**To:** Design. **Subject:** XY wafer table for the die sorter

We are a young company, and our first die sorters are promised to three chip labs this year. Each sorter needs an XY wafer table with a built-in frame clamp. It takes a sawn 200 mm wafer on its film frame, stretches the tape and brings each die over a fixed ejector. We will build 20 a year. Nothing may wait for tooling. Parts and assembly should cost about €6,000 a table.

**The work**
- Frame: 276 mm across flats, 296 round, 250 bore, 1.2 thick. Every point of the wafer must reach the ejector.
- Draw the frame at least 4.5 mm below the tape's working plane, against up to 600 N.
- Payload 2 kg, top speed 150 mm/s. A 15 mm step takes under 0.4 s, then settles within 0.1 mm.
- A fault at full speed must not end metal on metal.

**What it meets**
- Mounting: four M5 from below on 300 × 270 mm; two 6 mm pins, 260 apart.
- Ejector, carried by our base: 50 mm spigot, four M5 on a 70 square, 5 mm pins 90 apart. Its axis is 37.5 mm toward the loader and 34 mm to the loader's right of the mounting centre. The head is 20 mm across and retracts on command.
- Working plane: 211 mm above the mounting face.
- Loader: its 100 mm tall column stands in front of our base, so the docked table must reach 100 mm past the base. Its finger is 40 mm wide. Its 10 mm docking feeler needs a flat 225 mm ahead of the wafer centre and 175 mm to the right.
- Supplies: 24 V and air at 0.5 MPa.

**Limits**
- 850 × 680 × 280 mm including all movement; under 25 kg.
- Clean room air, behind interlocked doors. The frame must be earthed.
- Drives serviceable in the lab with hand tools, without realigning the axes.

We have a general machine shop, and subcontractors for sheet metal, castings, mouldings, printing, grinding and finishing.

The designer's answer:

## An ejector through the middle

The ejector stands still and the wafer moves, so every layer above the base needs an opening as wide as the ejector's relative path. A 200 mm wafer asks for 200 mm each way; I take 205 mm on Y, toward and away from the loader, and 202 mm on X, across it.

Under the wafer's edge the ejector reaches 100 + 10 = 110 mm from the centre. A 228 mm ring bore leaves 4 mm. In the corners of the travel, outside the wafer, the ejector must be down.

Two hollow plates are therefore stacked on rails. The saddle runs on the base, and the carriage runs across the saddle. A ring-shaped riser carries the table and clamp.

The 211 mm working plane fixes the height. Floor 7, deck 10, saddle 10, carriage 10, riser 33, table 8, ring 11 and two rail gaps of 12 leave 98 mm for the base walls.

| Choice | Taken | Rejected, and why |
|---|---|---|
| Layout | Open plates on rails | Two closed stages: their solid centres block the ejector |
| Y rails | Under the saddle, blocks on the deck | Rails on the deck, the same blocks 129 mm apart and centred under the table: the rails reach to within 93 mm of the docked table's edge; 100 is needed |
| Drive | Belt, 40 mm a turn | Ball screw, 5 mm lead: 1,800 rpm at 150 mm/s against 225, and dearer end bearings |
| Clamp | Four air cylinders | Two of the same bore pull 516 N; 600 is needed |
| Plates | Aluminium | Steel: the saddle alone goes from 3.8 to 11 kg, and the table to about 27 |

## Reaching out to the loader

The Y rails travel with the saddle, so the docked table reaches 117 mm past the base. The lowest parts out there, two bumpers, hang 117 mm above the mounting face.

The price is overhang. The saddle projects 223 mm beyond the Y blocks, which stand 129 mm apart. With all 16.4 kg taken at the table's centre, 68 mm outside the block line and at the end of X, one block carries 161 × (197/129) × (245/220) ≈ 270 N. A 12 mm block is rated in kilonewtons. I estimate 0.1 to 0.2 mm of droop; the frame guides' lead-ins must absorb it.

## Two belts, no gearboxes

Y moves 16.4 kg and X 10.6 kg, payload included. At 500 mm/s² a 15 mm step takes 2√(15/500) = 0.35 s.

| Axis | Force needed, with 5 N drag | Motor torque needed | Available |
|---|---|---|---|
| Y | 16.4 × 0.5 + 5 = 13 N | 84 N mm | 160 running, 230 holding |
| X | 10.6 × 0.5 + 5 = 10 N | 66 N mm | the same |

A size 17 stepper with a built-in driver turns each belt through a 20-tooth pulley on its own shaft. Running torque gives 160/6.37 = 25 N at the belt, and holding torque 36 N. Each belt run is tensioned to 33 N, so the short span, which sees 85% of the peak, stays taut.

The idler pulley is overhung on a live stainless shaft in two flanged bearings. The motor's full 25 N can raise the load on it from 66 to 88 N. At the 5.8 mm relief the stress is then 88 N × 19 mm / 19.2 mm³ = 87 MPa, or about 180 MPa with a notch factor of 2.1; 303 stands about 240 MPa in rotating bending.

Direct drive is cheap but soft. The load's inertia is over 100 times the rotor's, and I expect the table to ring near 10 Hz. Hence the gentle ramp.

Sensors switch 1 mm past each end of travel. From full speed at 25 N, Y stops in ½ × 16.4 × 0.15² / 25 = 7.4 mm and X in 4.8 mm. Urethane bumpers wait at 10 and 8 mm.

None of this saves a raised ejector: at the end of Y travel the ring bore is only 114 − 102.5 − 10 = 1.5 mm away from it. A wired interlock must let the axes move only while the ejector is down, clear below the saddle, and let it rise only when they stand still; whether its stroke reaches that far, and what it adds to each pick, has to be worked out.

## Pulling the frame below the ring

The frame slides into two guides under a raised top plate. As the plate drops 12.7 mm, the guides press the frame down round the expander ring. Its underside ends 5.2 mm below the lip.

Four cylinders of 28.6 mm bore hang at the table's corners, beside the riser, so they add nothing above the plate. At 0.5 MPa they pull 4 × 0.5 × (642 − 127) = 1,030 N. Their rods also guide the plate, which saves separate posts.

Left and right of the aperture the top plate is only 46 × 8 mm. With 300 N spread over the 274 mm between rods it would bend about 0.6 mm. A 31 × 10 mm skirt on edge brings that to about 0.05 mm. Front and back have no skirt: 306 mm between rods, with 41 × 8 mm of plate behind and, across the finger slot, a strip of 14 × 10.5 mm at its notch. Their bending at 600 N has to be worked out.

A 50 mm slot admits the loader's finger, and a strip across the top closes the plate again. Pins stop the frame at its two unlike notches, and ball plungers hold it there. A tab at the front corner takes the feeler.

## Pieces for 20 tables

At this volume a casting pattern or die would cost time and money without saving enough milling. Everything comes from plate, bar or tube.

| Pieces | Material | Process |
|---|---|---|
| Floor, walls, deck, saddle, carriage, table, top plate | 6061-T6 | Milled from plate; anodised |
| Guides, skirts, strip, stop lugs, idler blocks, motor mounts, belt parts | 6061-T6 | Milled; anodised, except the Y idler block, which stays bare |
| Riser, expander ring | 6061-T6 | Turned, then drilled; anodised |
| Chain arm, socket arm, dock tab, tab holder | 6061-T6 | Laser cut, then drilled |
| Idler shafts | Stainless 303 | Turned, flats milled |
| Sensor flags | S235 | Laser cut, zinc plated |

Deck, saddle and carriage are roughed evenly on both faces before finishing, because thin plate bows when one skin is removed. Where two pins stand far apart, one sits in a slot.

Rails, blocks, motors, pulleys, belts, bearings, cylinders, fittings, sensors, the 5 V converter and drag chains are catalogue parts. The cylinders are ordered with M8 rods, M5 ports and magnetic pistons.

## Lines across two moving axes

A 15-link chain behind the far wall brings six lines to the saddle: two air tubes, the X motor cable, two sensor cables and earth. Four go on to the table through a 13-link chain. All are tied at the chain ends.

Base, saddle, table and top plate each have an earth lug. The guides' seats and pressing faces stay bare, so the frame is earthed too.

The drivers' optocouplers need 5 V, 0.1 A, and the host gives only 24 V. A small converter on the floor, between the walls, makes the 5 V. One lead brings it 24 V and takes the 5 V back to both motors' leads at the host's sockets.

The clamp has no lock. The host's air lines need pilot check valves to keep the plate where it is when air fails. Before anyone frees a jammed frame, the supply must be shut off by hand and both lines vented together, between these valves and the table, or the plate can still close with 1,030 N.

Each table therefore needs an air kit for these lines, which isn't in the model yet: a lockable shut-off valve ahead of the host's clamp valve, and one ball valve as the vent. A branch from each line leads to the vent through a non-return valve that opens at 0.02 MPa, so both lines empty together and neither feeds the other. At most 4 × 0.02 × 515 = 41 N and the plate's own weight, about 4 kg, then remain. A label at the vent gives the order: lock, vent, then reach in.

## Assembly and service

1. Pin the walls to the floor, screw down the 5 V converter and fit the equipped deck.
2. Lower the saddle with its rails and blocks. Push the master rail's blocks against two pins, then tighten all four Y blocks from below through holes in the floor.
3. Clamp the Y belt, already on its pulleys, to the saddle. Fit the X drive, carriage and X belt.
4. Add riser and table, then the top plate, holding each rod by its flats. Strip, tab and skirts follow.
5. Lay the lines, test for leaks and earth, and home both axes.

Both pulleys of a belt have free shaft ends on the same side. An endless belt comes off once its motor is slackened and its clamp released, and the rails stay untouched.

## Check against the brief

The model below still lacks the ejector interlock and the air kit; it can't be released before both are settled.

- **Wafer reach:** met, 205 × 202 mm.
- **Frame draw:** 5.2 mm against 4.5 unloaded; not shown at 600 N. If front or back bends more than 0.7 mm, plate or strip must be thicker.
- **Holding 600 N:** met, 1,030 N at full pressure.
- **Payload and speed:** met by calculation, 2 kg at 150 mm/s with about half the running force.
- **15 mm step:** met, 0.35 s. **Settling within 0.1 mm:** to be tested. There is no encoder, and the 10 Hz ringing is the main risk: the ramp's end alone leaves 500/(2π × 10)² = 0.13 mm to die out. A smoother ramp or stiffer belts must be worked out before release.
- **Fault at full speed:** missed with the ejector up, until the interlock is in; with it down, to be tested. With power on, the motors stop both slides before the bumpers; without it, the urethane must absorb ½ × 16.4 × 0.15² = 0.18 J.
- **Mounting, ejector and 211 mm plane:** met; screws on 300 × 270 mm, pins 260 apart, a 50 mm ejector seat 37.5 and 34 mm off centre, and heights that add up to 211.
- **Loader:** met, 117 mm reach over a 100 mm column, a 50 mm finger slot and a flat under the feeler. The notch positions must be checked against the frame's drawing.
- **Space:** met, about 755 × 600 × 251 mm with all movement.
- **Mass:** met by estimate, 20 to 22 kg; to be weighed.
- **24 V and 0.5 MPa:** met; the converter on the floor makes the drivers' 5 V from the 24 V.
- **Earthing:** path provided; resistance to be tested.
- **Clean room air:** to be tested. Rails and belts have no covers.
- **Interlocked doors:** needed from the host; the table has no guard of its own.
- **Service:** met for belts and motors. Changing Y blocks means taking the table out.
- **No tooling:** met; all made pieces are cut from stock.
- **€6,000:** not costed; parts and hours must be priced before release. Belts, direct drive, rods used as guides and parts cut from stock all serve it.

design.py (build123d, millimetres) builds the pieces and their assembly, and ends with product, the parts list, where each made piece names the folder of its shop programs. Its other words: bodies: what moves as one, the first standing still; joins: how the copies of a body hold; joints: a tree, each at 0 in the pose drawn; loops: pins that close a linkage; couples: gears, screws, belts and cables; cables: drawn only; order: each copy with the way it comes from, and how far; show: about six seconds of the product at work; part_of: the larger machine; in_place: wound, tied or threaded where it sits; yearly: how many are made in a year; spec: the ratings, loads, sizes and flows of such a product; drives: what moves each axis; tools: tool points with their payload. Part 1 of 3:

FILE: design.py
"""Stacked XY wafer table: two belt-driven axes on profile rails under an air-lifted frame clamp."""
import math
from functools import cache
from typing import NamedTuple

from build123d import *


# Axis Y (the saddle) runs along x, axis X (the carriage) along y, axis Z lifts the top plate.
# With the plate up, a film frame slides in from -x
y_range, x_range, stroke = (0, 205), (-95, 107), 12.7  # travels
stage_x, stage_y = -140, -40  # centre of the aperture as the table stands
# The host's die ejector, 20 across, stands at the middle of both travels, and the axes home to that point.
# They may move only while the ejector is down; the interlock for this is still open
pick_x, pick_y = stage_x + sum(y_range) / 2, stage_y + sum(x_range) / 2
lead_in = 0.4
tight, easy = -0.02, 0.02  # under- and oversize reamers: a pin is pressed into one piece and slips into the other
slot_play, slot_slack = 0.05, 2  # of two pins far apart, the second stands in a slot along x

# Base
base_l, box_w, floor_w, floor_t, wall_h, wall_t = 396, 280, 334, 7, 98, 10
deck_t, deck_near, deck_far = 10, -210, 146
notch_x, notch_y = (-183, 107), -162
slot_x, slot_y, slot_r = (73, 115), (-128, 90), 20
well_x, well_y = (-165, 50), (-86, 52)  # opening for the host's die ejector
ejector_bore, ejector_screws, ejector_dowels = 50, 70, 90  # its seat on the floor plate
host_screw_x, host_dowel_x = (-150, 150), (-170, 90)  # four M5 from below into the walls, and two 6 mm pins in line with the ejector
tray_x, tray_y = (-90, 115), 184  # the floor plate carries the Y drag chain
converter_at, converter_size, converter_pitch, converter_foot = (160, 10), (46, 27, 14), 54, 3  # on the floor plate, makes 5 V for the motors' drivers
window_r, corner_r = 20, 7
wall_y = (box_w - wall_t) / 2
wall_screw_x, floor_dowel_x, deck_dowel_x = (-188, -94, 0, 94, 188), (-120, 120), (-160, 160)
deck_z = floor_t + wall_h

# Miniature profile rails MGN12 with MGN12C blocks
rail_w, rail_h, rail_pitch, rail_end, rail_sink = 12, 8, 25, 10, 4.5
block_w, block_l, guide_h, block_gap, block_holes = 27, 34.7, 13, 3, (15, 20)
seat_w, seat_depth, seat_run_out = 13, 1, 3.5
y_rail_l, y_rail_x, y_rail_y, y_block_x = 395, 30, (-110, 110), (-72, 57)
x_rail_l, x_rail_x, x_rail_y, x_block_y = 355, 154, -34, 46
keeper_x, keeper_reach = 142, 178.5  # a screw beside each end of the X rails keeps the blocks on while the carriage is off

# End stops: bumpers on the saddle meet solid lugs on the deck and under the carriage
bumper_d, bumper_h, bumper_core, bumper_seat = 16, 10, 8, 5
stop_size, stop_pitch = (36, 12, 10), 22
y_stop_x, y_stop_y, x_stop = -35, (-134, 134), (129, -5)
# Past each end of travel the sensor switches, then the bumper meets. From full speed at rated force, Y brakes its 16.4 kg in 7.4 and X its 10.6 kg in 4.8
trip, y_overrun, x_overrun = 1, 10, 8

# Saddle: x from the centre of the aperture
saddle_t, saddle_x, saddle_y = 10, (-172, 250), (-218, 188)
saddle_step_x, saddle_step_y = 233, -86
saddle_window_x, saddle_window_y = (-120, 120), (-88, 20)
saddle_z = deck_z + deck_t + guide_h - seat_depth
saddle_top = saddle_z + saddle_t

# Carriage, riser, table and expander ring: x and y from the centre of the aperture
carriage_t, carriage_half, carriage_flat = 10, 169, (60, 74)
carriage_window_x, carriage_window_y, carriage_window_r = (-118, 118), (-148, 148), 100
riser_d, riser_wall, riser_h = 328, 10, 33
table_t, table_l, table_w = 8, 350, 356
ring_d, ring_bore, ring_h, ring_recess, ring_lip_r = 244, 228, 13, 2, 2
carriage_z = saddle_top - seat_depth + guide_h
riser_z = carriage_z + carriage_t
table_z = riser_z + riser_h
table_top = table_z + table_t

# Pancake air cylinders, 1 1/8 inch bore, ordered with metric threads, a longer rod and a magnet on the piston
cylinder_d, cylinder_l, cylinder_bore, rod_d, piston_h = 50.8, 42, 28.6, 12.7, 12
cylinder_x, cylinder_y, cylinder_bolt_r, cylinder_sink = 137, 153, 21.4, 9
seal_squeeze = 0.3
port_z, port_angle, elbow_reach, elbow_leg, tube_d = (-9, -34), 55, 13, 20, 4
switch_angles, dovetail_w, dovetail_depth, switch_size = (-68, -42), 7.2, 2, (22, 6, 3.5)  # two switches on one cylinder tell down and up

# Top plate, for a 200 mm wafer on a SEMI film frame: 276 across flats, 296 round, 1.2 thick
frame_flats = 276
# The stop pins stand in the frame's two unlike notches, whose roots lie 129 ahead of its centre: a frame that is turned stops 5 or more short
frame_stop_x, frame_stop_y, stop_pin_l = 131, {-1: -60, 1: 64}, 14
top_t, top_l, top_w, aperture, finger_slot = 8, 350, 360, 268, 50
skirt_h, skirt_t, skirt_pitch = 31, 10, 80
strip_l, strip_w, strip_h, strip_x, strip_notch = 370, 14, 14, -141, (32, 3.5)
guide_x, guide_y, frame_guide_h, groove_z, groove_w = (-top_l / 2, 150), (131, 171), 15.5, 4, 2.5
guide_gap, guide_corner, guide_heel, mouth_y = 16, 110, -120, 144  # the guides leave room for the frame sensor and for a spanner on each rod
# The guides press the frame all round; on the loader's side thin lips carry the pressing faces on to the finger slot
press_r, lip_r, lip_angle, lip_t, lip_x, lip_y = 128, 154, 138, 4.5, -146, (finger_slot / 2 + 2, 52)
ledge_ramp, lip_ramp, mouth_flare = (30, 3.5), (10, 4), 2.5  # lead-ins below, above (length, rise) and at the side
plunger_x, plunger_y, plunger_notch, plunger_l, plunger_ball, plunger_stroke = -55, 153.5, 34, 14, 3.5, 1  # a ball drops in behind each side flat of a frame that is home
tab_x, tab_y, tab_t = (-232, -175.5), (-190, -160), 5
holder_x, holder_y = (-202, -148), (-176, -145)
top_z = table_top + 16

# Motors: NEMA 17 face, four M3 on a 31 square, 22 pilot, 5 shaft
motor_w, motor_l, motor_holes, pilot_d, shaft_d, shaft_l, shaft_flat = 42.7, 56, 31, 22, 5, 24, 2
cap_l, stack_l, driver_l, driver_w, fin_pitch, rotor_d = 7, 15, 28, 58.5, 4.4, 22
heat_sink_t = 7
plate_w, plate_t, plate_foot, tension = 56, 6, 35, 2
top_speed, acceleration = 150, 500  # mm/s and mm/s2: the ramp takes 8 N on Y and drag 5 N, half of the rated force together

# GT2 belts, 6 wide, on 20 tooth pulleys: 40 mm a turn. Each run is tensioned to 33 N, so the short span, which takes 85% of the 36 N peak, stays taut
teeth, belt_pitch, belt_w, belt_t = 20, 2, 6, 0.6
pulley_d, pulley_root_r, pulley_l, pulley_hub, pulley_face = 16, 6.1, 16, 7.5, 7.2
bearing_d, bearing_w, bearing_flange = 13, 5, (15, 1.1)  # F686ZZ
bearing_seat = bearing_d - 0.01  # N7
journal_d, journal_flat = 6, 2.5  # the idler shaft in its bearings and its collar
idler_t, shoulder_d, spacer_d, collar_d, collar_l, shim_t = 25, 7.5, 8, 13, 7, 0.5
clamp_l, clamp_w, clamp_t, clamp_edge = 20, 29, 4, 5
y_clamp_screws, x_clamp_screws = (8, 20), (8, 14)  # from the belt; those of X stand clear of the table's edge
belt_gap = belt_t - 0.1  # the clamp squeezes the belt's back
spacer_l = idler_t - 2 * (bearing_w - bearing_flange[1])
belt_mid = pulley_hub + pulley_face / 2  # from the pulley's hub end
pulley_gap = 34  # from an idler block's outer face

# Y drive
y_axis_z, y_motor_x, y_motor_face, y_idler_x = 64, 188, -176.5, -172
y_idler_block_x, y_idler_block_h = (-198, -155), 51
hanger_x, hanger_y, hanger_t = (148, 201), (deck_near, -147), 7
y_belt_y = deck_near + pulley_gap + belt_mid
bracket_x, bracket_front = 8, -28  # on the saddle, and from the belt
bracket_relief = (6, 26)  # passes the deck's edge

# X drive, on the saddle
x_axis_z, x_motor_y, x_motor_face, x_idler_y = 176, 160, 208, -196
x_idler_block_x, x_idler_block_y, x_idler_block_h = (172, saddle_step_x), (-217, -186), (25, 52)
foot_x, foot_y, foot_t = (178, saddle_step_x), (122, saddle_y[1]), 8
x_belt_x = saddle_step_x - pulley_gap - pulley_l + belt_mid
x_clamp_y = -26

# Drag chains
link_pitch, link_h, link_w, link_wall, link_turn = 22.5, 21.5, 30, 2, 48
chain_lift, chain_end_l, chain_tie_y, bundle_h = 11, 34, 37, 8
x_links, chain_x, chain_fixed_y, chain_moving_y, x_bundle_w = 13, 218, 54.5, 47.5, 8
y_links, chain_y, chain_fixed_x, chain_moving_x, y_bundle_w = 15, 166, 65, 130, 18  # behind the far wall
arm_x, arm_t = (150, saddle_step_x), 4

# The X motor's plug, and the arm from the saddle that its socket is tied to
plug_w, plug_l, plug_pitch = 21, 26, 6.35
x_plug_at, x_plug_angle, socket_tie_x = (161, 25), 108, 30
socket_arm_w, socket_arm_y, socket_arm_t, socket_arm_screw_y = 16, (-18, 98), 3, (73, 91)

# Sensors and clips
sensor_size, frame_sensor_size, lead_hole_d, grommet_bore, grommet_lip = (28, 12, 7), (31.5, 15, 8), 12, 9, 1
flag_l, home_flag_l, flag_w, flag_t = 34, 120, 14, 3  # a home flag covers its sensor over one half of the travel, which tells the way home
y_flag, y_home, x_flag, frame_sensor_x = (-20, 86), (-130, 64), (-128, 15), 137
junction_size, junction_ports, sensor_plug_size = (22, 38, 7), (-12, -4, 4, 12), (16, 6, 5)
saddle_junction, table_junction = (-95, 170), (163, 144)
clip_t, clip_w, clip_spacer_l, strap_w, strap_t = 1, 9, 4, 3.5, 1

# Metric screws: pitch, clearance hole, counterbore, cap head, countersunk head, button head
PITCH = {3: 0.5, 4: 0.7, 5: 0.8, 6: 1, 8: 1.25}
CLEAR = {3: 3.4, 4: 4.5, 5: 5.5, 8: 9}
COUNTERBORE = {3: 6, 4: 7.5, 8: 18}
CAP_HEAD = {3: 5.5, 4: 7, 5: 8.5}
SUNK_HEAD = {3: 6.72, 4: 8.96, 5: 11.2}
BUTTON_HEAD = {3: (5.7, 1.65, 2), 8: (14, 4.4, 5)}
KEY = {3: 2.5, 4: 3, 5: 4}
UP, DOWN, FRONT, BACK, RIGHT, LEFT = (0, 0, 1), (0, 0, -1), (0, -1, 0), (0, 1, 0), (1, 0, 0), (-1, 0, 0)
ON, UNDER = (Align.CENTER, Align.CENTER, Align.MIN), (Align.CENTER, Align.CENTER, Align.MAX)


class Holes(NamedTuple):
    """Like holes that open toward `out`: plain, tapped, reamed, slotted, counterbored or countersunk."""
    kind: str
    d: float
    at: list
    out: tuple
    depth: float
    blind: bool = False
    sink: float = 0

    def seats(self, lift=0):
        """Where the screws bear, or the pins start."""
        return [Plane(p, z_dir=self.out).offset(lift - self.sink).location for p in self.at]


def grid(xs, ys, z):
    return [(x, y, z) for x in xs for y in ys]


def both(v, about=0):
    return about - v, about + v


def polar(r, angle, z, about=(0, 0)):
    return about[0] + r * math.cos(math.radians(angle)), about[1] + r * math.sin(math.radians(angle)), z


def at_z(points, z):
    return [(x, y, z) for x, y, _ in points]


def rail_holes(length, middle=0):
    gaps = (length - 2 * rail_end) // rail_pitch
    return [middle + (k - gaps / 2) * rail_pitch for k in range(gaps + 1)]


def locate(d, at, out, depth, blind=False):
    """For a pair of pins: a reamed hole at the first place and a slot at the second."""
    return [Holes("reamed", d + easy, at[:1], out, depth, blind), Holes("slotted", d + slot_play, at[1:], out, depth, blind)]


def drill(*groups):
    """Cuts the holes into the part that is being built."""
    for h in groups:
        if h.kind == "slotted":
            with BuildSketch(*[Plane(p, RIGHT, h.out) for p in h.at]) as slots:
                SlotCenterToCenter(slot_slack, h.d)
            extrude(slots.sketch, -h.depth, mode=Mode.SUBTRACT)
            with BuildSketch(*[Plane(p, RIGHT, h.out) for p in h.at]) as mouths:
                SlotCenterToCenter(slot_slack, h.d + 2 * lead_in)
            extrude(mouths.sketch, -lead_in, taper=45, mode=Mode.SUBTRACT)
            continue
        with Locations(*[Plane(p, z_dir=h.out).location for p in h.at]):
            if h.kind == "counterbored":
                Cylinder(CLEAR[h.d] / 2, h.depth, align=UNDER, mode=Mode.SUBTRACT)
                Cylinder(COUNTERBORE[h.d] / 2, h.sink, align=UNDER, mode=Mode.SUBTRACT)
            elif h.kind == "countersunk":
                Cylinder(CLEAR[h.d] / 2, h.depth, align=UNDER, mode=Mode.SUBTRACT)
                Cone(1, SUNK_HEAD[h.d] / 2, SUNK_HEAD[h.d] / 2 - 1, align=UNDER, mode=Mode.SUBTRACT)
            else:
                Cylinder(h.d / 2, h.depth, align=UNDER, mode=Mode.SUBTRACT)
            if h.kind == "reamed":
                Cone(h.d / 2 - lead_in, h.d / 2 + lead_in, 2 * lead_in, align=UNDER, mode=Mode.SUBTRACT)
            if h.kind == "reamed" and h.blind:
                Cylinder(round(h.d) / 2 - 0.1, h.depth + 0.6, align=UNDER, mode=Mode.SUBTRACT)
            if h.kind == "tapped" and h.blind:
                Cylinder((h.d - PITCH[h.d]) / 2, h.depth + 2 * PITCH[h.d], align=UNDER, mode=Mode.SUBTRACT)


def slab(xs, ys, zs, mode=Mode.ADD):
    """A box between limits, in the part that is being built."""
    with Locations((min(xs), min(ys), min(zs))):
        Box(*(abs(b - a) for a, b in (xs, ys, zs)), align=Align.MIN, mode=mode)


def window(xs, ys, r, z=0):
    with BuildSketch(Plane.XY.offset(z)) as sketch:
        with Locations((sum(xs) / 2, sum(ys) / 2)):
            RectangleRounded(xs[1] - xs[0], ys[1] - ys[0], r)
    return sketch.sketch


def outline(points, rounded=(), r=corner_r, plane=Plane.XY):
    """A polygon, with the corners of the given numbers rounded."""
    with BuildSketch(plane) as sketch:
        with BuildLine():
            Polyline(*points, close=True)
        make_face()
        if rounded:
            fillet([sketch.vertices().sort_by_distance((*points[k], 0))[0] for k in rounded], r)
    return sketch.sketch


# ---------------------------------------------------------------- hole patterns

wall_screws = grid(wall_screw_x, both(wall_y), 0)
floor_screws = Holes("countersunk", 5, wall_screws, DOWN, floor_t)
y_block_screw_at = [p for x in y_block_x for y in y_rail_y for p in grid(both(block_holes[0] / 2, x), both(block_holes[1] / 2, y), 0)]
chain_screw_off = (19, 28)
floor_holes = [
    floor_screws,
    *[h for y in both(wall_y) for h in locate(4, grid(floor_dowel_x, [y], floor_t), UP, floor_t)],
    Holes("plain", CLEAR[5], grid(host_screw_x, both(wall_y), floor_t), UP, floor_t),
    *locate(6, grid(host_dowel_x, [pick_y], 0), DOWN, floor_t),
    Holes("tapped", 5, grid(both(ejector_screws / 2, pick_x), both(ejector_screws / 2, pick_y), floor_t), UP, floor_t),
    Holes("reamed", 5 + tight, grid(both(ejector_dowels / 2, pick_x), [pick_y], floor_t), UP, floor_t),
    Holes("plain", 10, at_z(y_block_screw_at, floor_t), UP, floor_t),  # a straight driver reaches the Y blocks' screws through these
    Holes("tapped", 3, grid([chain_fixed_x + x for x in chain_screw_off], [chain_y], floor_t), UP, floor_t),
    Holes("tapped", 3, grid(both(converter_pitch / 2, converter_at[0]), [converter_at[1]], floor_t), UP, floor_t),
]

wall_earth_at, harness_clip_at = (-39, -wall_t / 2, 40), (-29, wall_t / 2, 55)
wall_holes = [
    Holes("tapped", 5, grid(wall_screw_x + host_screw_x, [0], 0), DOWN, 11, True),
    Holes("tapped", 4, grid(wall_screw_x, [0], wall_h), UP, 9, True),
    Holes("reamed", 4 + tight, grid(floor_dowel_x, [0], 0), DOWN, 8, True),
    Holes("reamed", 4 + tight, grid(deck_dowel_x, [0], wall_h), UP, 8, True),
    Holes("plain", 5, [(x, -wall_t / 2, 67) for x in (-43, -33)], FRONT, wall_t),
    Holes("tapped", 3, [wall_earth_at, (harness_clip_at[0], -wall_t / 2, harness_clip_at[2]), (-18, -wall_t / 2, 40)], FRONT, wall_t),
    Holes("plain", 8, [(y_motor_x - motor_holes / 2, -wall_t / 2, z) for z in both(motor_holes / 2, y_axis_z - floor_t)], FRONT, wall_t),  # for the key that tensions the Y belt
]

hanger_screw_at, hanger_dowel_y = grid((168.5, 193), (-204, -153), 0), (-200, -158)
y_idler_screw_at, y_idler_dowel_at = [(-193, -204.5, 0), (-188, -190.5, 0)], [(-186, -206.5, 0), (-195, -188.5, 0)]
sensor_screw_off = 8
y_sensor_at = [*[(stage_x + y_flag[0] + end + side * (flag_l / 2 + trip), y_flag[1], 0) for side, end in zip((-1, 1), y_range)], (*y_home, 0)]
y_sensor_ways = (1, -1, 1)  # where their leads point


def behind_y_sensors(off):
    return [(x + way * off, y, deck_t) for way, (x, y, _) in zip(y_sensor_ways, y_sensor_at)]


stop_screws = Holes("counterbored", 4, grid(both(stop_pitch / 2), [0], stop_size[2]), UP, stop_size[2], sink=4.5)
stop_holes = [stop_screws, Holes("reamed", 4 + easy, [(0, 0, 0)], DOWN, stop_size[2])]

deck_screws = Holes("counterbored", 4, at_z(wall_screws, deck_t), UP, deck_t, sink=5)
y_block_screws = Holes("counterbored", 3, y_block_screw_at, DOWN, deck_t, sink=5)
y_idler_screws = Holes("counterbored", 4, at_z(y_idler_screw_at, deck_t), UP, deck_t, sink=5)
y_idler_dowels = Holes("reamed", 3 + tight, y_idler_dowel_at, DOWN, 5.5, True)
hanger_dowels = Holes("reamed", 5 + tight, grid([153], hanger_dowel_y, 0), DOWN, deck_t)
# Two pins are the datum that the master rail's blocks are pushed against; two take the blow on the stop lugs
deck_dowels = Holes("reamed", 4 + tight, grid(y_block_x, [y_rail_y[0] + block_w / 2 + 2], deck_t) + grid([y_stop_x], y_stop_y, deck_t), UP, 6, True)
y_lead_holes = Holes("plain", lead_hole_d, behind_y_sensors(31), UP, deck_t)
deck_holes = [
    deck_screws, y_block_screws, y_idler_screws, y_idler_dowels, hanger_dowels, deck_dowels, y_lead_holes,
    *locate(4, grid(deck_dowel_x, [-wall_y], 0), DOWN, 6, True),  # the near wall alone locates the deck
    Holes("tapped", 4, hanger_screw_at, DOWN, deck_t),
    Holes("tapped", 4, grid(both(stop_pitch / 2, y_stop_x), y_stop_y, deck_t), UP, deck_t),
    Holes("tapped", 5, grid([143], hanger_dowel_y, 0), DOWN, deck_t),
    Holes("tapped", 3, behind_y_sensors(sensor_screw_off), UP, 6.5, True),
]

plate_screw_x = (-22, -12, -2, 8)  # from the motor's shaft
hanger_groove = y_axis_z + plate_foot - (deck_z - hanger_t)
hanger_screws = Holes("plain", CLEAR[4], hanger_screw_at, DOWN, hanger_t)
hanger_plate_screws = Holes("countersunk", 3, grid([y_motor_x + x for x in plate_screw_x], [y_motor_face + plate_t / 2], hanger_t), UP, hanger_t)
hanger_holes = [hanger_screws, hanger_plate_screws, Holes("reamed", 5 + easy, at_z(hanger_dowels.at, hanger_t), UP, hanger_t)]
plate_holes = [Holes("tapped", 3, grid(plate_screw_x, [-plate_foot], plate_t / 2), FRONT, 9, True)]

y_idler_bore = Holes("reamed", bearing_seat, [(y_idler_x, deck_near, y_axis_z - deck_z + y_idler_block_h)], FRONT, idler_t)
y_idler_holes = [y_idler_bore, Holes("tapped", 4, at_z(y_idler_screw_at, y_idler_block_h), UP, 9, True), Holes("reamed", 3 + easy, at_z(y_idler_dowel_at, y_idler_block_h), UP, 6, True)]

x_idler_bore = Holes("reamed", bearing_seat, [(saddle_step_x, x_idler_y, x_axis_z - saddle_top)], RIGHT, idler_t)
x_idler_screws = [
    Holes("counterbored", 4, [(182, -210, x_idler_block_h[0])], UP, x_idler_block_h[0], sink=12),
    Holes("counterbored", 4, [(225, -210, x_idler_block_h[1])], UP, x_idler_block_h[1], sink=14),
]
x_idler_dowel = Holes("reamed", 4 + easy, [(200, -200, 0)], DOWN, 8, True)
x_idler_holes = [x_idler_bore, *x_idler_screws, x_idler_dowel]

foot_groove = saddle_top + foot_t - (x_axis_z - plate_foot)
foot_screws = Holes("counterbored", 4, grid((186, 224), (130, 180), foot_t), UP, foot_t, sink=4.5)
foot_plate_screws = Holes("countersunk", 3, grid([x_motor_face - plate_t / 2], [x_motor_y - y for y in plate_screw_x], 0), DOWN, foot_t)
foot_dowels = Holes("reamed", 4 + easy, grid([186], (143, 167), 0), DOWN, foot_t)
foot_holes = [foot_screws, foot_plate_screws, foot_dowels]

bracket_h = saddle_z - y_axis_z - pulley_root_r
bracket_screw_y = (-21, -8)  # from the belt
clamp_holes, y_clamp_holes, x_clamp_holes = (Holes("plain", CLEAR[3], grid([0], [-y for y in ys], -clamp_t), DOWN, clamp_t) for ys in (sorted({*y_clamp_screws, *x_clamp_screws}), y_clamp_screws, x_clamp_screws))
bracket_holes = [Holes("tapped", 3, at_z(y_clamp_holes.at, 0), DOWN, 8, True), Holes("tapped", 4, grid([0], bracket_screw_y, bracket_h), UP, 9, True)]
belt_block_h = x_axis_z - pulley_root_r - riser_z
belt_block_holes = [Holes("plain", CLEAR[3], at_z(x_clamp_holes.at, belt_block_h), UP, belt_block_h)]

stop_reach = stop_size[0] / 2 + bumper_d / 2
y_bumper_at = grid([y_stop_x - stage_x - end - side * (stop_reach + y_overrun) for side, end in zip((-1, 1), y_range)], y_stop_y, 0)
x_bumper_at = grid([x_stop[0]], [stage_y + x_stop[1] + end + side * (stop_reach + x_overrun) for side, end in zip((-1, 1), x_range)], saddle_t)
y_home_flag = (y_home[0] - pick_x + home_flag_l / 2, y_home[1])
x_sensor_y = [*[stage_y + x_flag[1] + end + side * (home_flag_l / 2 + trip) for side, end in zip((-1, 1), x_range)], pick_y + x_flag[1] + home_flag_l / 2]
x_sensor_ways = (1, -1, 1)  # where their leads point
flag_holes, home_flag_holes = (Holes("countersunk", 3, grid(both(length / 2 - 7), [0], 0), DOWN, flag_t) for length in (flag_l, home_flag_l))
junction_screws = Holes("countersunk", 3, grid([-5.5], both(9), junction_size[2]), UP, junction_size[2])
socket_arm_at = polar(socket_tie_x, x_plug_angle, 0, (x_plug_at[0] - stage_x, x_plug_at[1]))
socket_arm_screws = Holes("countersunk", 3, grid([0], socket_arm_screw_y, 0), DOWN, socket_arm_t)
socket_arm_holes = [socket_arm_screws, Holes("plain", 4.5, grid([0], both((plug_w + strap_t) / 2), 0), DOWN, socket_arm_t)]
y_rail_taps = Holes("tapped", 3, grid(rail_holes(y_rail_l, y_rail_x), y_rail_y, seat_depth), DOWN, 5.5, True)
x_rail_taps = Holes("tapped", 3, grid(both(x_rail_x), rail_holes(x_rail_l, x_rail_y), saddle_t - seat_depth), UP, 5.5, True)
y_bumper_taps, x_bumper_taps = Holes("tapped", 4, y_bumper_at, DOWN, saddle_t), Holes("tapped", 4, x_bumper_at, UP, saddle_t)
keeper_taps = Holes("tapped", 4, grid(both(keeper_x), both(keeper_reach, x_rail_y), saddle_t), UP, saddle_t)
bracket_screws = Holes("counterbored", 4, grid([bracket_x], [y_belt_y + y for y in bracket_screw_y], saddle_t), UP, saddle_t, sink=5)
fixed_end_taps = Holes("tapped", 3, grid([chain_x], [chain_fixed_y + y for y in chain_screw_off], saddle_t), UP, saddle_t)
saddle_edge_taps = Holes("tapped", 3, grid([saddle_step_x], (-6, 84), saddle_t / 2), RIGHT, 8, True)
saddle_earth_tap = Holes("tapped", 3, [(205, saddle_y[1], saddle_t / 2)], BACK, 8, True)
saddle_clip_taps = Holes("tapped", 3, [*grid((-10, 110), [161], saddle_t), *grid([-133], (-96, -20), saddle_t), (-90, 70, saddle_t)], UP, 7, True)
saddle_dowels = Holes("reamed", 4 + tight, at_z(x_idler_dowel.at + foot_dowels.at, saddle_t), UP, 6, True)
saddle_holes = [
    y_rail_taps, x_rail_taps, y_bumper_taps, x_bumper_taps, keeper_taps, bracket_screws, fixed_end_taps, saddle_edge_taps, saddle_earth_tap, saddle_clip_taps, saddle_dowels,
    Holes("plain", 7, [(100, y_flag[1], saddle_t)], UP, saddle_t),  # for the key to the Y limit sensor
    Holes("tapped", 4, at_z(x_idler_screws[0].at + x_idler_screws[1].at + foot_screws.at, saddle_t), UP, saddle_t),
    Holes("tapped", 3, [
        *[(x_flag[0], y + way * sensor_screw_off, saddle_t) for way, y in zip(x_sensor_ways, x_sensor_y)],
        *[(saddle_junction[0] + y, saddle_junction[1] - x, saddle_t) for x, y, _ in junction_screws.at],
    ], UP, 6.5, True),
    Holes("tapped", 3, [
        *[(at[0] + x, at[1], 0) for at, holes in ((y_flag, flag_holes), (y_home_flag, home_flag_holes)) for x, _, _ in holes.at],
        *grid([chain_moving_x + x for x in chain_screw_off], [chain_y], 0),
        *[polar(y, x_plug_angle + 90, 0, socket_arm_at) for y in socket_arm_screw_y],
    ], DOWN, 6.5, True),
]

riser_screw_at = [polar((riser_d - riser_wall) / 2, 30 + 60 * k, 0) for k in range(6)]
riser_dowel_at, table_dowel_at = ([polar((riser_d - riser_wall) / 2, a, 0) for a in (180 - off, off)] for off in (5, 0))
x_block_screws = Holes("counterbored", 3, [p for x in both(x_rail_x) for y in both(x_block_y) for p in grid(both(block_holes[1] / 2, x), both(block_holes[0] / 2, y), carriage_t)], UP, carriage_t, sink=5)
x_stop_dowel = Holes("reamed", 4 + tight, [(*x_stop, 0)], DOWN, 6, True)
carriage_holes = [
    x_block_screws, x_stop_dowel,
    Holes("tapped", 4, at_z(riser_screw_at, carriage_t) + grid([x_stop[0]], both(stop_pitch / 2, x_stop[1]), carriage_t), UP, carriage_t),
    *locate(4, at_z(riser_dowel_at, carriage_t), UP, 6, True),
    Holes("tapped", 3, grid([x_belt_x - x for x in x_clamp_screws], [x_clamp_y], carriage_t), UP, carriage_t),
    Holes("tapped", 3, [(x_flag[0], x_flag[1] + y, 0) for y, _, _ in home_flag_holes.at], DOWN, 6.5, True),
]
riser_holes = [
    Holes("plain", CLEAR[4], at_z(riser_screw_at, riser_h), UP, riser_h),
    Holes("reamed", 4 + tight, riser_dowel_at, DOWN, 8, True),
    Holes("reamed", 4 + tight, at_z(table_dowel_at, riser_h), UP, 8, True),
]

# Each cylinder's ports look outward and toward its neighbour on the same side.
cylinders = [(cylinder_x, -cylinder_y, 180 + port_angle), (-cylinder_x, -cylinder_y, -port_angle), (cylinder_x, cylinder_y, 180 - port_angle), (-cylinder_x, cylinder_y, port_angle)]
rod_at = [(x, y, 0) for x, y, _ in cylinders]
ring_screw_at = [polar(ring_d / 2 - 3.5, 60 * k, 0) for k in range(6)]
arm_y = both(15, chain_moving_y - stage_y + 19)
arm_screws = Holes("countersunk", 3, grid([163], (arm_y[0] + 7, arm_y[1] - 7), arm_t), UP, arm_t)
arm_taps = Holes("tapped", 3, grid([chain_x], [chain_moving_y - stage_y + y for y in chain_screw_off], arm_t), UP, arm_t)
riser_screws = Holes("counterbored", 4, at_z(riser_screw_at, table_t), UP, table_t, sink=4.5)
ring_screws = Holes("countersunk", 3, ring_screw_at, DOWN, table_t)
cylinder_taps = Holes("tapped", 3, [polar(cylinder_bolt_r, a + turn, 0, (x, y)) for x, y, a in cylinders for turn in both(90)], DOWN, table_t)
table_clip_tap = Holes("tapped", 3, [(table_l / 2, -22, table_t / 2)], RIGHT, 8, True)
feed_clip_tap = Holes("tapped", 3, [(163, sum(arm_y) / 2, 0)], DOWN, table_t)
table_earth_tap = Holes("tapped", 3, [(158, 62, table_t)], UP, table_t)
table_holes = [
    riser_screws, ring_screws, cylinder_taps, table_clip_tap, feed_clip_tap, table_earth_tap,
    Holes("plain", 14, at_z(rod_at, table_t), UP, table_t),
    *locate(4, table_dowel_at, DOWN, table_t),
    Holes("tapped", 3, at_z(arm_screws.at, table_t) + [(table_junction[0] + x, table_junction[1] + y, table_t) for x, y, _ in junction_screws.at], UP, table_t),
]
ring_holes = [Holes("tapped", 3, ring_screw_at, DOWN, 7, True)]

guide_screw_at = [(-90, 165, 0), (15, 150, 0), (98, 165, 0)]
guide_dowel_x, guide_dowel_y = (-105, 60), 152
skirt_screw_x = [k * skirt_pitch for k in range(-2, 3)]
clip_screw_x = (-skirt_pitch, 2 * skirt_pitch)
rod_screws = Holes("counterbored", 8, at_z(rod_at, top_t), UP, top_t, sink=4.5)
guide_screws = Holes("counterbored", 3, [(x, side * y, top_t) for side in (-1, 1) for x, y, _ in guide_screw_at], UP, top_t, sink=3.5)
strip_screws = Holes("counterbored", 4, grid([strip_x], (-120, -60, 60, 120), strip_h), UP, strip_h, sink=5)
load_sensor_at, load_sensor_size, load_sensor_screw_y = (-168, -168), (14, 20, 7), both(6)
load_sensor_taps = Holes("tapped", 3, grid([load_sensor_at[0]], [load_sensor_at[1] + y for y in load_sensor_screw_y], top_t), UP, top_t)
holder_screws = Holes("counterbored", 4, grid((-168, -156), [-151], top_t), UP, top_t, sink=4.5)
top_edge_taps = Holes("tapped", 3, grid([top_l / 2], (-45, 84), top_t / 2), RIGHT, 8, True)
top_earth_tap = Holes("tapped", 3, [(158, 30, 0)], DOWN, 5.5, True)
top_holes = [
    rod_screws, guide_screws, load_sensor_taps, holder_screws, top_edge_taps, top_earth_tap,
    Holes("tapped", 3, [(frame_sensor_x + sensor_screw_off, 0, 0)], DOWN, 5.5, True),
    *[h for y in both(guide_dowel_y) for h in locate(4, grid(guide_dowel_x, [y], 0), DOWN, 5.5, True)],
    Holes("tapped", 4, at_z(strip_screws.at, top_t), UP, top_t),
    Holes("plain", 11, grid([118], both(112), top_t), UP, top_t),
    Holes("plain", 18, [(88, 126, top_t)], UP, top_t),
    Holes("tapped", 3, grid(skirt_screw_x, [-top_w / 2], top_t / 2), FRONT, 9, True),
    Holes("tapped", 3, grid(skirt_screw_x, [top_w / 2], top_t / 2), BACK, 9, True),
]
skirt_sunk = Holes("counterbored", 3, grid([x for x in skirt_screw_x if x not in clip_screw_x], [-skirt_t], skirt_h - top_t / 2), FRONT, skirt_t, sink=4)
skirt_plain = Holes("plain", CLEAR[3], grid(clip_screw_x, [-skirt_t], skirt_h - top_t / 2), FRONT, skirt_t)
tab_screws = Holes("countersunk", 4, grid((-195, -183), [-168], tab_t), UP, tab_t)
holder_taps = Holes("tapped", 4, at_z(tab_screws.at + holder_screws.at, tab_t), UP, tab_t)


def guide_holes(side):
    return [
        Holes("tapped", 3, [(x, side * y, frame_guide_h) for x, y, _ in guide_screw_at], UP, 8, True),
        Holes("reamed", 4 + tight, [(frame_stop_x, frame_stop_y[side], frame_guide_h)], UP, frame_guide_h - groove_z - groove_w),
        Holes("tapped", 6, [(plunger_x, side * plunger_y, groove_z + groove_w / 2)], (0, side, 0), 17, True),
        Holes("reamed", 4 + tight, grid(guide_dowel_x, [side * guide_dowel_y], frame_guide_h), UP, 8, True),
    ]


# ---------------------------------------------------------------- made pieces: base

def make_floor_plate():
    (x0, x1), (y0, y1), (left, right) = both(base_l / 2), both(floor_w / 2), tray_x
    with BuildPart() as plate:
        extrude(outline([(x0, y0), (x1, y0), (x1, y1), (right, y1), (right, tray_y), (left, tray_y), (left, y1), (x0, y1)], (3, 6)), floor_t)
        with Locations((pick_x, pick_y)):
            Cylinder(ejector_bore / 2, floor_t, align=ON, mode=Mode.SUBTRACT)
        drill(*floor_holes)
    return plate.part


def make_wall():
    with BuildPart() as wall:
        Box(base_l, wall_t, wall_h, align=ON)
        drill(*wall_holes)
    return wall.part


def make_deck():
    x0, x1 = both(base_l / 2)
    edge = [(x0, deck_near), (notch_x[0], deck_near), (notch_x[0], notch_y), (notch_x[1], notch_y), (notch_x[1], deck_near), (x1, deck_near), (x1, deck_far), (x0, deck_far)]
    with BuildPart() as deck:
        extrude(outline(edge, (2, 3)), deck_t)
        extrude(window(slot_x, slot_y, slot_r), deck_t, mode=Mode.SUBTRACT)
        extrude(window(well_x, well_y, window_r), deck_t, mode=Mode.SUBTRACT)
        drill(*deck_holes)
    return deck.part


def make_stop_lug():
    with BuildPart() as lug:
        Box(*stop_size, align=ON)
        drill(*stop_holes)
    return lug.part


groove_play = 0.05


def plate_groove(middle, mouth, depth):
    """The section of the groove that takes a motor plate; depth is signed, from the mouth."""
    half, lip = plate_t / 2 + groove_play, math.copysign(lead_in, depth)
    side = [(half + lead_in, mouth), (half, mouth + lip), (half, mouth + depth)]
    return [(middle + u, z) for u, z in side] + [(middle - u, z) for u, z in reversed(side)]


def make_motor_hanger():
    with BuildPart() as hanger:
        slab(hanger_x, hanger_y, (0, hanger_t))
        extrude(outline(plate_groove(y_motor_face + plate_t / 2, 0, hanger_groove), plane=Plane.YZ), hanger_x[1], both=True, mode=Mode.SUBTRACT)
        drill(*hanger_holes)
    return hanger.part


def make_motor_plate():
    """Holds a NEMA 17 face; the slots tension the belt."""
    with BuildPart() as plate:
        slab(both(plate_w / 2), (-plate_foot, motor_w / 2), (0, plate_t))
        with BuildSketch():
            SlotCenterToCenter(2 * tension, pilot_d + 0.2)
            with GridLocations(motor_holes, motor_holes, 2, 2):
                SlotCenterToCenter(2 * tension, CLEAR[3])
        extrude(amount=plate_t, mode=Mode.SUBTRACT)
        pilot = plate.faces().sort_by(Axis.Z)[0].inner_wires().sort_by(SortBy.LENGTH)[-1]
        chamfer(pilot.edges(), lead_in)
        drill(*plate_holes)
    return plate.part


def far_mouth(bore):
    """The lead-in at the other end of a bearing bore."""
    with Locations(bore.seats(-bore.depth)[0]):
        Cone(bore.d / 2 + lead_in, bore.d / 2 - lead_in, 2 * lead_in, align=ON, mode=Mode.SUBTRACT)


def make_y_idler_block():
    with BuildPart() as block:
        slab(y_idler_block_x, (deck_near, deck_near + idler_t), (0, y_idler_block_h))
        drill(*y_idler_holes)
        far_mouth(y_idler_bore)
    return block.part


shaft_stations = [-(bearing_flange[1] + shim_t + collar_l + 0.5), idler_t + bearing_flange[1], pulley_gap, pulley_gap + pulley_l]
centre_depth = 1.5  # for the tailstock
relief_r, relief_depth, relief_l, relief_angle = 0.2, 0.1, 1, 15  # DIN 509 E at the shoulder, clear of the bearing's corner
relief_run = relief_depth / math.tan(math.radians(relief_angle))
shaft_flats = [(journal_d, journal_flat, (shaft_stations[0], -bearing_flange[1] - shim_t)), (shaft_d, shaft_flat, (pulley_gap + 1, shaft_stations[3]))]


def make_idler_shaft():
    """Along z from the idler block's outer face; flats for the set screws of collar and pulley."""
    z0, z1, z2, z3 = shaft_stations
    r, big, small = journal_d / 2, shoulder_d / 2, shaft_d / 2
    section = [
        (0, z0 + centre_depth), (centre_depth * math.tan(math.radians(30)), z0), (r - lead_in, z0), (r, z0 + lead_in),
        (r, z1 - relief_l), (r - relief_depth, z1 - relief_l + relief_run), (r - relief_depth, z1), (big, z1),
        (big, z2), (small, z2), (small, z3 - lead_in), (small - lead_in, z3), (0, z3),
    ]
    with BuildPart() as shaft:
        revolve(outline(section, (6, 9), relief_r, Plane.XZ), Axis.Z)
        for _, flat, zs in shaft_flats:
            slab((flat, big), both(big), zs, Mode.SUBTRACT)
    return shaft.part


clamp_y = (clamp_edge - clamp_w, clamp_edge)  # across the belt, from its middle
belt_rebate = -belt_w / 2 - 1
clamp_groove_d, clamp_groove_depth = 1.5, 0.7
clamp_grooves = [k * belt_pitch for k in range(-4, 5)]


def make_belt_clamp():
    """Grooved at the belt's pitch, to take its teeth."""
    with BuildPart() as clamp:
        slab(both(clamp_l / 2), clamp_y, (-clamp_t, 0))
        with BuildSketch(Plane.XZ):
            with Locations(*[(x, clamp_groove_d / 2 - clamp_groove_depth) for x in clamp_grooves]):
                Circle(clamp_groove_d / 2)
        extrude(amount=clamp_w, both=True, mode=Mode.SUBTRACT)
        drill(clamp_holes)
    return clamp.part


def make_y_belt_bracket():
    y0, y1 = bracket_front, clamp_y[1]
    neck, step = y1 - bracket_relief[0], bracket_h - bracket_relief[1]
    side = [(y0, 0), (belt_rebate, 0), (belt_rebate, belt_gap), (y1, belt_gap), (y1, step), (neck, step), (neck, bracket_h), (y0, bracket_h)]
    with BuildPart() as bracket:
        extrude(outline(side, (5,), 5.5, Plane.YZ), clamp_l / 2, both=True)
        drill(*bracket_holes)
    return bracket.part


# ---------------------------------------------------------------- made pieces: saddle

def rail_seats():
    """Limits of the shallow seats, under and on top. One flank of each pair's first seat is the master rail's shoulder."""
    across = lambda middle, master: both(seat_w / 2, middle + master * (seat_w - rail_w) / 2)
    under = [(both(y_rail_l / 2 + seat_run_out, y_rail_x), across(y, k == 0)) for k, y in enumerate(y_rail_y)]
    on_top = [(across(x, k == 0), both(x_rail_l / 2 + seat_run_out, x_rail_y)) for k, x in enumerate((x_rail_x, -x_rail_x))]
    return under, on_top


def make_saddle():
    (x0, x1), (y0, y1) = saddle_x, saddle_y
    under, on_top = rail_seats()
    with BuildPart() as saddle:
        extrude(outline([(x0, y0), (x1, y0), (x1, saddle_step_y), (saddle_step_x, saddle_step_y), (saddle_step_x, y1), (x0, y1)], (3,)), saddle_t)
        extrude(window(saddle_window_x, saddle_window_y, window_r), saddle_t, mode=Mode.SUBTRACT)
        for z, seats in ((0, under), (saddle_t - seat_depth, on_top)):
            for xs, ys in seats:
                extrude(window(xs, ys, seat_run_out, z), seat_depth, mode=Mode.SUBTRACT)
        drill(*saddle_holes)
    return saddle.part


def make_x_idler_block():
    (x0, x1), (low, high) = x_idler_block_x, x_idler_block_h
    with BuildPart() as block:
        slab((x0, x1), x_idler_block_y, (0, low))
        slab((x1 - idler_t, x1), x_idler_block_y, (0, high))
        drill(*x_idler_holes)
        far_mouth(x_idler_bore)
    return block.part


def make_motor_foot():
    with BuildPart() as foot:
        slab(foot_x, foot_y, (0, foot_t))
        extrude(outline(plate_groove(x_motor_face - plate_t / 2, foot_t, -foot_groove), plane=Plane.XZ), foot_y[1], both=True, mode=Mode.SUBTRACT)
        drill(*foot_holes)
    return foot.part


def target(length, holes):
    """Steel target of the proximity sensors."""
    with BuildPart() as flag:
        extrude(window(both(length / 2), both(flag_w / 2), 2), flag_t)
        drill(holes)
    return flag.part


def make_flag():
    return target(flag_l, flag_holes)


def make_home_flag():
    return target(home_flag_l, home_flag_holes)


def make_socket_arm():
    with BuildPart() as arm:
        extrude(window(both(socket_arm_w / 2), socket_arm_y, 3), socket_arm_t)
        drill(*socket_arm_holes)
    return arm.part


# ---------------------------------------------------------------- made pieces: carriage

def make_carriage():
    a, (b, c) = carriage_half, carriage_flat
    ear_x, (ear0, ear1) = x_belt_x + clamp_edge, both(clamp_l / 2, x_clamp_y)
    edge = [(-b, -a), (b, -a), (a, -c), (a, ear0), (ear_x, ear0), (ear_x, ear1), (a, ear1), (a, c), (b, a), (-b, a), (-a, c), (-a, -c)]
    with BuildPart() as carriage:
        extrude(outline(edge, (3, 6)), carriage_t)
        extrude(window(carriage_window_x, carriage_window_y, carriage_window_r), carriage_t, mode=Mode.SUBTRACT)
        drill(*carriage_holes)
    return carriage.part


def make_x_belt_block():
    with BuildPart() as block:
        slab(both(clamp_l / 2), clamp_y, (0, belt_block_h))
        slab(both(clamp_l / 2), (belt_rebate, clamp_y[1]), (belt_block_h - belt_gap, belt_block_h), Mode.SUBTRACT)
        drill(*belt_block_holes)
    return block.part


def make_riser():
    with BuildPart() as riser:
        with BuildSketch():
            Circle(riser_d / 2)
            Circle(riser_d / 2 - riser_wall, mode=Mode.SUBTRACT)
        extrude(amount=riser_h)
        chamfer(riser.edges().filter_by(GeomType.CIRCLE), lead_in)
        drill(*riser_holes)
    return riser.part


ring_play = 0.1


def make_table():
    with BuildPart() as table:
        Box(table_l, table_w, table_t, align=ON)
        Cylinder(ring_bore / 2, table_t, align=ON, mode=Mode.SUBTRACT)
        with Locations((0, 0, table_t)):
            Cylinder(ring_d / 2, ring_recess, align=UNDER, mode=Mode.SUBTRACT)
            Cone(ring_d / 2, ring_d / 2 + lead_in, lead_in, align=UNDER, mode=Mode.SUBTRACT)
        drill(*table_holes)
    return table.part


def make_expander_ring():
    """The tape is drawn over its rounded lip."""
    inner, outer = ring_bore / 2, (ring_d - ring_play) / 2
    section = [(inner, 0), (outer - lead_in, 0), (outer, lead_in), (outer, ring_h), (inner + 1, ring_h), (inner, ring_h - 1)]
    with BuildPart() as ring:
        revolve(outline(section, (3,), ring_lip_r, Plane.XZ), Axis.Z)
        drill(*ring_holes)
    return ring.part


def make_chain_arm():
    with BuildPart() as arm:
        slab(arm_x, arm_y, (0, arm_t))
        drill(arm_screws, arm_taps)
    return arm.part


# ---------------------------------------------------------------- made pieces: top

def make_top_plate():
    with BuildPart() as plate:
        Box(top_l, top_w, top_t, align=ON)
        Cylinder(aperture / 2, top_t, align=ON, mode=Mode.SUBTRACT)
        slab((-top_l / 2, 0), both(finger_slot / 2), (0, top_t), Mode.SUBTRACT)  # for the loader's finger
        drill(*top_holes)
    return plate.part


def make_skirt():
    with BuildPart() as skirt:
        slab(both(top_l / 2), (-skirt_t, 0), (0, skirt_h))
        drill(skirt_sunk, skirt_plain)
    return skirt.part


def make_bridge_strip():
    """Closes the top plate across the finger slot."""
    with BuildPart() as strip:
        slab(both(strip_w / 2, strip_x), both(strip_l / 2), (0, strip_h))
        slab(both(strip_w / 2, strip_x), both(strip_notch[0] / 2), (0, strip_notch[1]), Mode.SUBTRACT)
        drill(strip_screws)
    return strip.part


groove_y, press_z = frame_flats / 2 + 0.5, groove_z + groove_w
lip_root = polar(lip_r, lip_angle, 0)[:2]


def sided(points, side):
    return [(x, side * y) for x, y in points]


def guide_plan(side):
    (x0, x1), (y0, y1), (left, right) = guide_x, guide_y, both(plunger_notch / 2, plunger_x)
    edge = [
        (lip_x, lip_y[0]), (lip_x, lip_y[1]), lip_root, (lip_root[0], y0), (x0, y0), (x0, mouth_y), (guide_heel, mouth_y), (guide_heel, y1),
        (left, y1), (left, plunger_y), (right, plunger_y), (right, y1), (guide_corner, y1), (x1, guide_corner), (x1, guide_gap / 2), (0, guide_gap / 2), (0, lip_y[0]),
    ]
    with BuildSketch() as plan:
        add(outline(sided(edge, side)[::-side], [k if side < 0 else len(edge) - 1 - k for k in (2, 6, 9, 10)]))
        Circle(press_r, mode=Mode.SUBTRACT)
    return plan.sketch


def lip_relief(side):
    """What is taken off the top of the lip."""
    return sided([polar(press_r - 10, lip_angle, 0)[:2], polar(lip_r + 12, lip_angle, 0)[:2], (lip_x - 12, lip_y[1]), (lip_x - 12, lip_y[0] - 12), (10 - press_r, lip_y[0] - 12)], side)


def guide_mouth(side):
    """The way in over the ledge; it flares toward the loader."""
    x0, y0, (run, _) = guide_x[0], guide_y[0] - 10, ledge_ramp
    return outline(sided([(x0 - run / 2, y0), (lip_root[0], y0), (lip_root[0], groove_y), (x0 + run, groove_y), (x0 - run / 2, groove_y + 1.5 * mouth_flare)], side), (2,))


def frame_guide(side):
    """A ledge carries one flat of the film frame; the curved face above it presses the frame down round the ring."""
    x0, y0 = guide_x[0], guide_y[0]
    ledge_top, lip_foot = x0 + ledge_ramp[0], lip_x + lip_ramp[0]
    with BuildPart() as way_in:
        extrude(guide_mouth(side), frame_guide_h, dir=UP)
        extrude(outline([(x0, 0), (x0, groove_z - ledge_ramp[1]), (ledge_top, groove_z), (0, groove_z), (0, 0)], plane=Plane.XZ), guide_y[1], both=True, mode=Mode.SUBTRACT)
    with BuildPart() as guide:
        extrude(guide_plan(side), frame_guide_h, dir=UP)
        slab(guide_x, (0, side * y0), (0, press_z), Mode.SUBTRACT)
        slab(guide_x, (side * y0, side * groove_y), (groove_z, press_z), Mode.SUBTRACT)
        add(way_in.part, mode=Mode.SUBTRACT)
        extrude(outline(lip_relief(side), plane=Plane.XY.offset(press_z + lip_t)), frame_guide_h, dir=UP, mode=Mode.SUBTRACT)
        extrude(outline([(lip_x, press_z), (lip_foot, press_z), (lip_x, press_z + lip_ramp[1])], plane=Plane.XZ), lip_root[1], dir=(0, side, 0), mode=Mode.SUBTRACT)
        drill(*guide_holes(side))
    return guide.part


def make_near_frame_guide():
    return frame_guide(-1)


def make_far_frame_guide():
    return frame_guide(1)


def make_dock_tab():
    """Reaches toward the host's frame loader."""
    with BuildPart() as tab:
        extrude(window(tab_x, tab_y, 1), tab_t)
        drill(tab_screws)
    return tab.part


def make_tab_holder():
    with BuildPart() as holder:
        extrude(window(holder_x, holder_y, 2), tab_t)
        drill(holder_taps)
    return holder.part


# ---------------------------------------------------------------- bought: fasteners

def socket(across, top, depth):
    with BuildSketch(Plane.XY.offset(top)) as sketch:
        RegularPolygon(across / 2, 6, major_radius=False)
    return extrude(sketch.sketch, -depth, mode=Mode.SUBTRACT)


def shank(d, length):
    return [(0, -length), (0.38 * d, -length), (d / 2, 0.12 * d - length)]

@cache
def make_cap_screw(d, length):
    r = CAP_HEAD[d] / 2
    with BuildPart() as screw:
        revolve(outline([*shank(d, length), (d / 2, 0), (r, 0), (r, 0.9 * d), (r - 0.1 * d, d), (0, d)], plane=Plane.XZ), Axis.Z)
        socket(KEY[d], d, 0.55 * d)
    return screw.part


@cache
def make_sunk_screw(d, length):
    r = SUNK_HEAD[d] / 2
    with BuildPart() as screw:
        revolve(outline([*shank(d, length), (d / 2, d / 2 - r), (r, 0), (0, 0)], plane=Plane.XZ), Axis.Z)
        socket(0.65 * d, 0, 0.44 * d)
    return screw.part


@cache
def make_button_screw(d, length):
    head, high, key = BUTTON_HEAD[d]
    with BuildPart() as screw:
        revolve(outline([*shank(d, length), (d / 2, 0), (head / 2, 0), (head / 2, 0.15 * high), (0.42 * head, 0.55 * high), (0.27 * head, high), (0, high)], plane=Plane.XZ), Axis.Z)
        socket(key, high, 0.6 * high)
    return screw.part


@cache
def make_set_screw(d, length):
    with BuildPart() as screw:
        revolve(outline([*shank(d, length), (d / 2, 0), (0, 0)], plane=Plane.XZ), Axis.Z)
        socket(d / 2, 0, 0.5 * d)
    return screw.part


@cache
def make_dowel(d, length):
    with BuildPart() as pin:
        Cylinder(d / 2, length, align=ON)
        chamfer(pin.edges().filter_by(GeomType.CIRCLE), 0.1 * d)
    return pin.part


@cache
def make_sleeve(outer, inner, length):
    with BuildPart() as sleeve:
        Cylinder(outer / 2, length, align=ON)
        Cylinder(inner / 2, length, align=ON, mode=Mode.SUBTRACT)
    return sleeve.part


def make_ball_plunger():
    with BuildPart() as plunger:
        revolve(outline([*shank(6, plunger_l), (3, 0), (0, 0)], plane=Plane.XZ), Axis.Z)
        socket(3, 0, 2.5)
        with Locations((0, 0, plunger_ball / 2 - plunger_stroke - plunger_l)):
            Sphere(plunger_ball / 2)
    return plunger.part


# ---------------------------------------------------------------- bought: guides and drives

def rail_section(play=0):
    half, waist = rail_w / 2 + play, rail_w / 2 + play - 1.2
    side = [(half, 0), (half, 4.2 + play), (waist, 5 + play), (waist, 5.8 - play), (half, 6.6 - play), (half, rail_h + play)]
    return outline(side + [(-y, z) for y, z in reversed(side)], plane=Plane.YZ)


def rail_screws(length):
    return Holes("counterbored", 3, grid(rail_holes(length), [0], rail_h), UP, rail_h, sink=rail_sink)


@cache
def make_rail(length):
    with BuildPart() as rail:
        extrude(rail_section(), length / 2, both=True)
        drill(rail_screws(length))
    return rail.part


block_taps = Holes("tapped", 3, grid(both(block_holes[0] / 2), both(block_holes[1] / 2), guide_h), UP, 3.5)


@cache
def make_rail_block():
    """A steel body between two ball returns with wipers; z from the foot of its rail."""
    with BuildPart() as block:
        slab(both(11), both(block_w / 2), (block_gap, guide_h))
        slab(both(block_l / 2), both(block_w / 2 - 0.3), (block_gap, guide_h - 0.4))
        extrude(rail_section(0.03), block_l, both=True, mode=Mode.SUBTRACT)
        drill(block_taps)
    return block.part


def motor_outline(corner, z):
    with BuildSketch(Plane.XY.offset(z)) as sketch:
        Rectangle(motor_w, motor_w)
        chamfer(sketch.vertices(), corner)
    return sketch.sketch


motor_taps = Holes("tapped", 3, grid(both(motor_holes / 2), both(motor_holes / 2), 0), UP, 5)
stack_z = (-cap_l - stack_l, -cap_l)
driver_z = (-motor_l, driver_l - motor_l)
driver_x = (-motor_w / 2, driver_w - motor_w / 2)
motor_bearing_z = (-4, driver_z[1])
board_z, lead_z, lead_y, lead_d = -40, -46, (5, 1), 8  # where the leads of the Y and the X motor leave the slot


@cache
def make_motor_front_cap():
    with BuildPart() as cap:
        extrude(motor_outline(4, 0), -cap_l)
        Cylinder(pilot_d / 2, 2, align=ON)
        with Locations((0, 0, -cap_l)):
            Cylinder(18.5, 3, align=ON, mode=Mode.SUBTRACT)
            Cylinder(8, cap_l + motor_bearing_z[0] + 5, align=ON, mode=Mode.SUBTRACT)
            Cylinder(4, cap_l + 2, align=ON, mode=Mode.SUBTRACT)
        drill(motor_taps)
    return cap.part


@cache
def make_motor_stator():
    """A laminated stack with eight poles."""
    with BuildPart() as stator:
        with BuildSketch(Plane.XY.offset(stack_z[0])):
            Rectangle(motor_w - 0.4, motor_w - 0.4)
            Circle(25, mode=Mode.INTERSECT)
            RegularPolygon(17.5, 8, major_radius=False, rotation=22.5, mode=Mode.SUBTRACT)
            with PolarLocations(15, 8):
                Rectangle(7, 3.6)
            with PolarLocations(11.3, 8):
                Rectangle(2, 7)
            Circle(rotor_d / 2 + 0.15, mode=Mode.SUBTRACT)
        extrude(amount=stack_l)
    return stator.part


@cache
def make_motor_windings():
    with BuildPart() as coils:
        with Locations((0, 0, sum(stack_z) / 2)):
            with PolarLocations(14.9, 8):
                Box(4.8, 8.6, stack_l + 5)
                Box(4.8, 3.6, stack_l, mode=Mode.SUBTRACT)
    return coils.part


@cache
def make_motor_rear_cap():
    with BuildPart() as cap:
        extrude(motor_outline(4, stack_z[0]), driver_z[1] - stack_z[0])
        with Locations((0, 0, stack_z[0])):
            Cylinder(18.5, 3, align=UNDER, mode=Mode.SUBTRACT)
            Cylinder(8, stack_z[0] - driver_z[1], align=UNDER, mode=Mode.SUBTRACT)
    return cap.part


@cache
def make_motor_rotor():
    """Two toothed cups round a disc magnet, on a shaft with a flat."""
    with BuildPart() as rotor:
        for z, turn in ((stack_z[0], 0), (stack_z[1] - 7, 3.6)):
            cup = [polar(r, turn + 7.2 * k + a, 0)[:2] for k in range(50) for r, a in ((rotor_d / 2 - 0.7, 0), (rotor_d / 2, 2.3), (rotor_d / 2, 4.9))]
            extrude(outline(cup, plane=Plane.XY.offset(z)), 7)
        with Locations((0, 0, stack_z[0])):
            Cylinder(9, stack_l, align=ON)
        with Locations((0, 0, motor_bearing_z[1] + 5)):
            Cylinder(3.5, motor_bearing_z[0] - motor_bearing_z[1] - 5, align=ON)
        with Locations((0, 0, motor_bearing_z[1])):
            Cylinder(shaft_d / 2, shaft_l - motor_bearing_z[1], align=ON)
        slab((shaft_flat, shaft_d), both(shaft_d), (shaft_l - 15, shaft_l), Mode.SUBTRACT)
    return rotor.part


@cache
def make_driver_housing():
    """The finned case of the microstepping driver."""
    back, (x0, x1) = driver_z[0], driver_x
    with BuildPart() as case:
        extrude(window(driver_x, both(motor_w / 2), 2.5, back), driver_l)
        slab((x0 + 2, x1 - 4), both(motor_w / 2 - 2), (back + 6, driver_z[1] - 2), Mode.SUBTRACT)
        with Locations((0, 0, driver_z[1])):
            Cylinder(7, 2, align=UNDER, mode=Mode.SUBTRACT)
        with BuildSketch(Plane.XY.offset(back)):
            with Locations(((x0 + x1) / 2, 0)):
                with GridLocations(0, fin_pitch, 1, 8):
                    Rectangle(driver_w, fin_pitch / 2)
            Circle(7.5, mode=Mode.SUBTRACT)
            with Locations((x0 + 3, 0)):
                Circle(4, mode=Mode.SUBTRACT)
        extrude(amount=4, mode=Mode.SUBTRACT)
        with Locations((0, 0, back)):
            Cylinder(6, 1.5, align=ON, mode=Mode.SUBTRACT)
        with Locations((x0 + 3.3, 0, back), *grid([x1 - 4], both(motor_w / 2 - 3.3), back)):
            Cylinder(2.6, 3, align=ON, mode=Mode.SUBTRACT)
            with Locations((0, 0, 1.4)):
                Cylinder(2.1, 1.6, align=ON)
                Box(2.4, 0.6, 0.8, align=ON, mode=Mode.SUBTRACT)
                Box(0.6, 2.4, 0.8, align=ON, mode=Mode.SUBTRACT)
        with BuildSketch(Plane.XY.offset(back + heat_sink_t)):  # the seam between heat sink and case
            with Locations(((x0 + x1) / 2, 0)):
                Rectangle(driver_w, motor_w)
                RectangleRounded(driver_w - 1, motor_w - 1, 2, mode=Mode.SUBTRACT)
        extrude(amount=0.5, mode=Mode.SUBTRACT)
        slab((x1 - 1, x1), both(11.5), (back, back + 15), Mode.SUBTRACT)
        with BuildSketch(Plane((x1, sum(lead_y) / 2, lead_z + 1), BACK, RIGHT)):
            SlotCenterToCenter(lead_y[0] - lead_y[1], lead_d + 0.6)
        extrude(amount=-6, mode=Mode.SUBTRACT)
    return case.part


@cache
def make_driver_board():
    """Bridge chip, controller, optocouplers, capacitors and the leads' header."""
    x0, x1 = driver_x
    with BuildPart() as board:
        slab((x0 + 2, x1 - 4), both(motor_w / 2 - 2), (board_z, board_z + 1.6))
        for xs, ys, high in (((-14, 2), (-7, 7), -3), ((6, 16), (5, 15), -1.5), ((6, 11), (-16, -4), -2.5), ((20, 26), (-9, 9), -9), ((-16, -8), (9, 15), 3.5), ((-16, -8), (-15, -9), 3.5)):
            slab(xs, ys, (board_z, board_z + high))
        with Locations(*grid([24], both(10), board_z)):
            Cylinder(4, 9.5, align=ON)
    return board.part


set_screw_z = pulley_hub / 2
pulley_tap = Holes("tapped", 3, [(pulley_d / 2, 0, set_screw_z)], RIGHT, pulley_d / 2 - shaft_flat)
collar_tap = Holes("tapped", 3, [(collar_d / 2, 0, collar_l / 2)], RIGHT, collar_d / 2 - journal_flat)
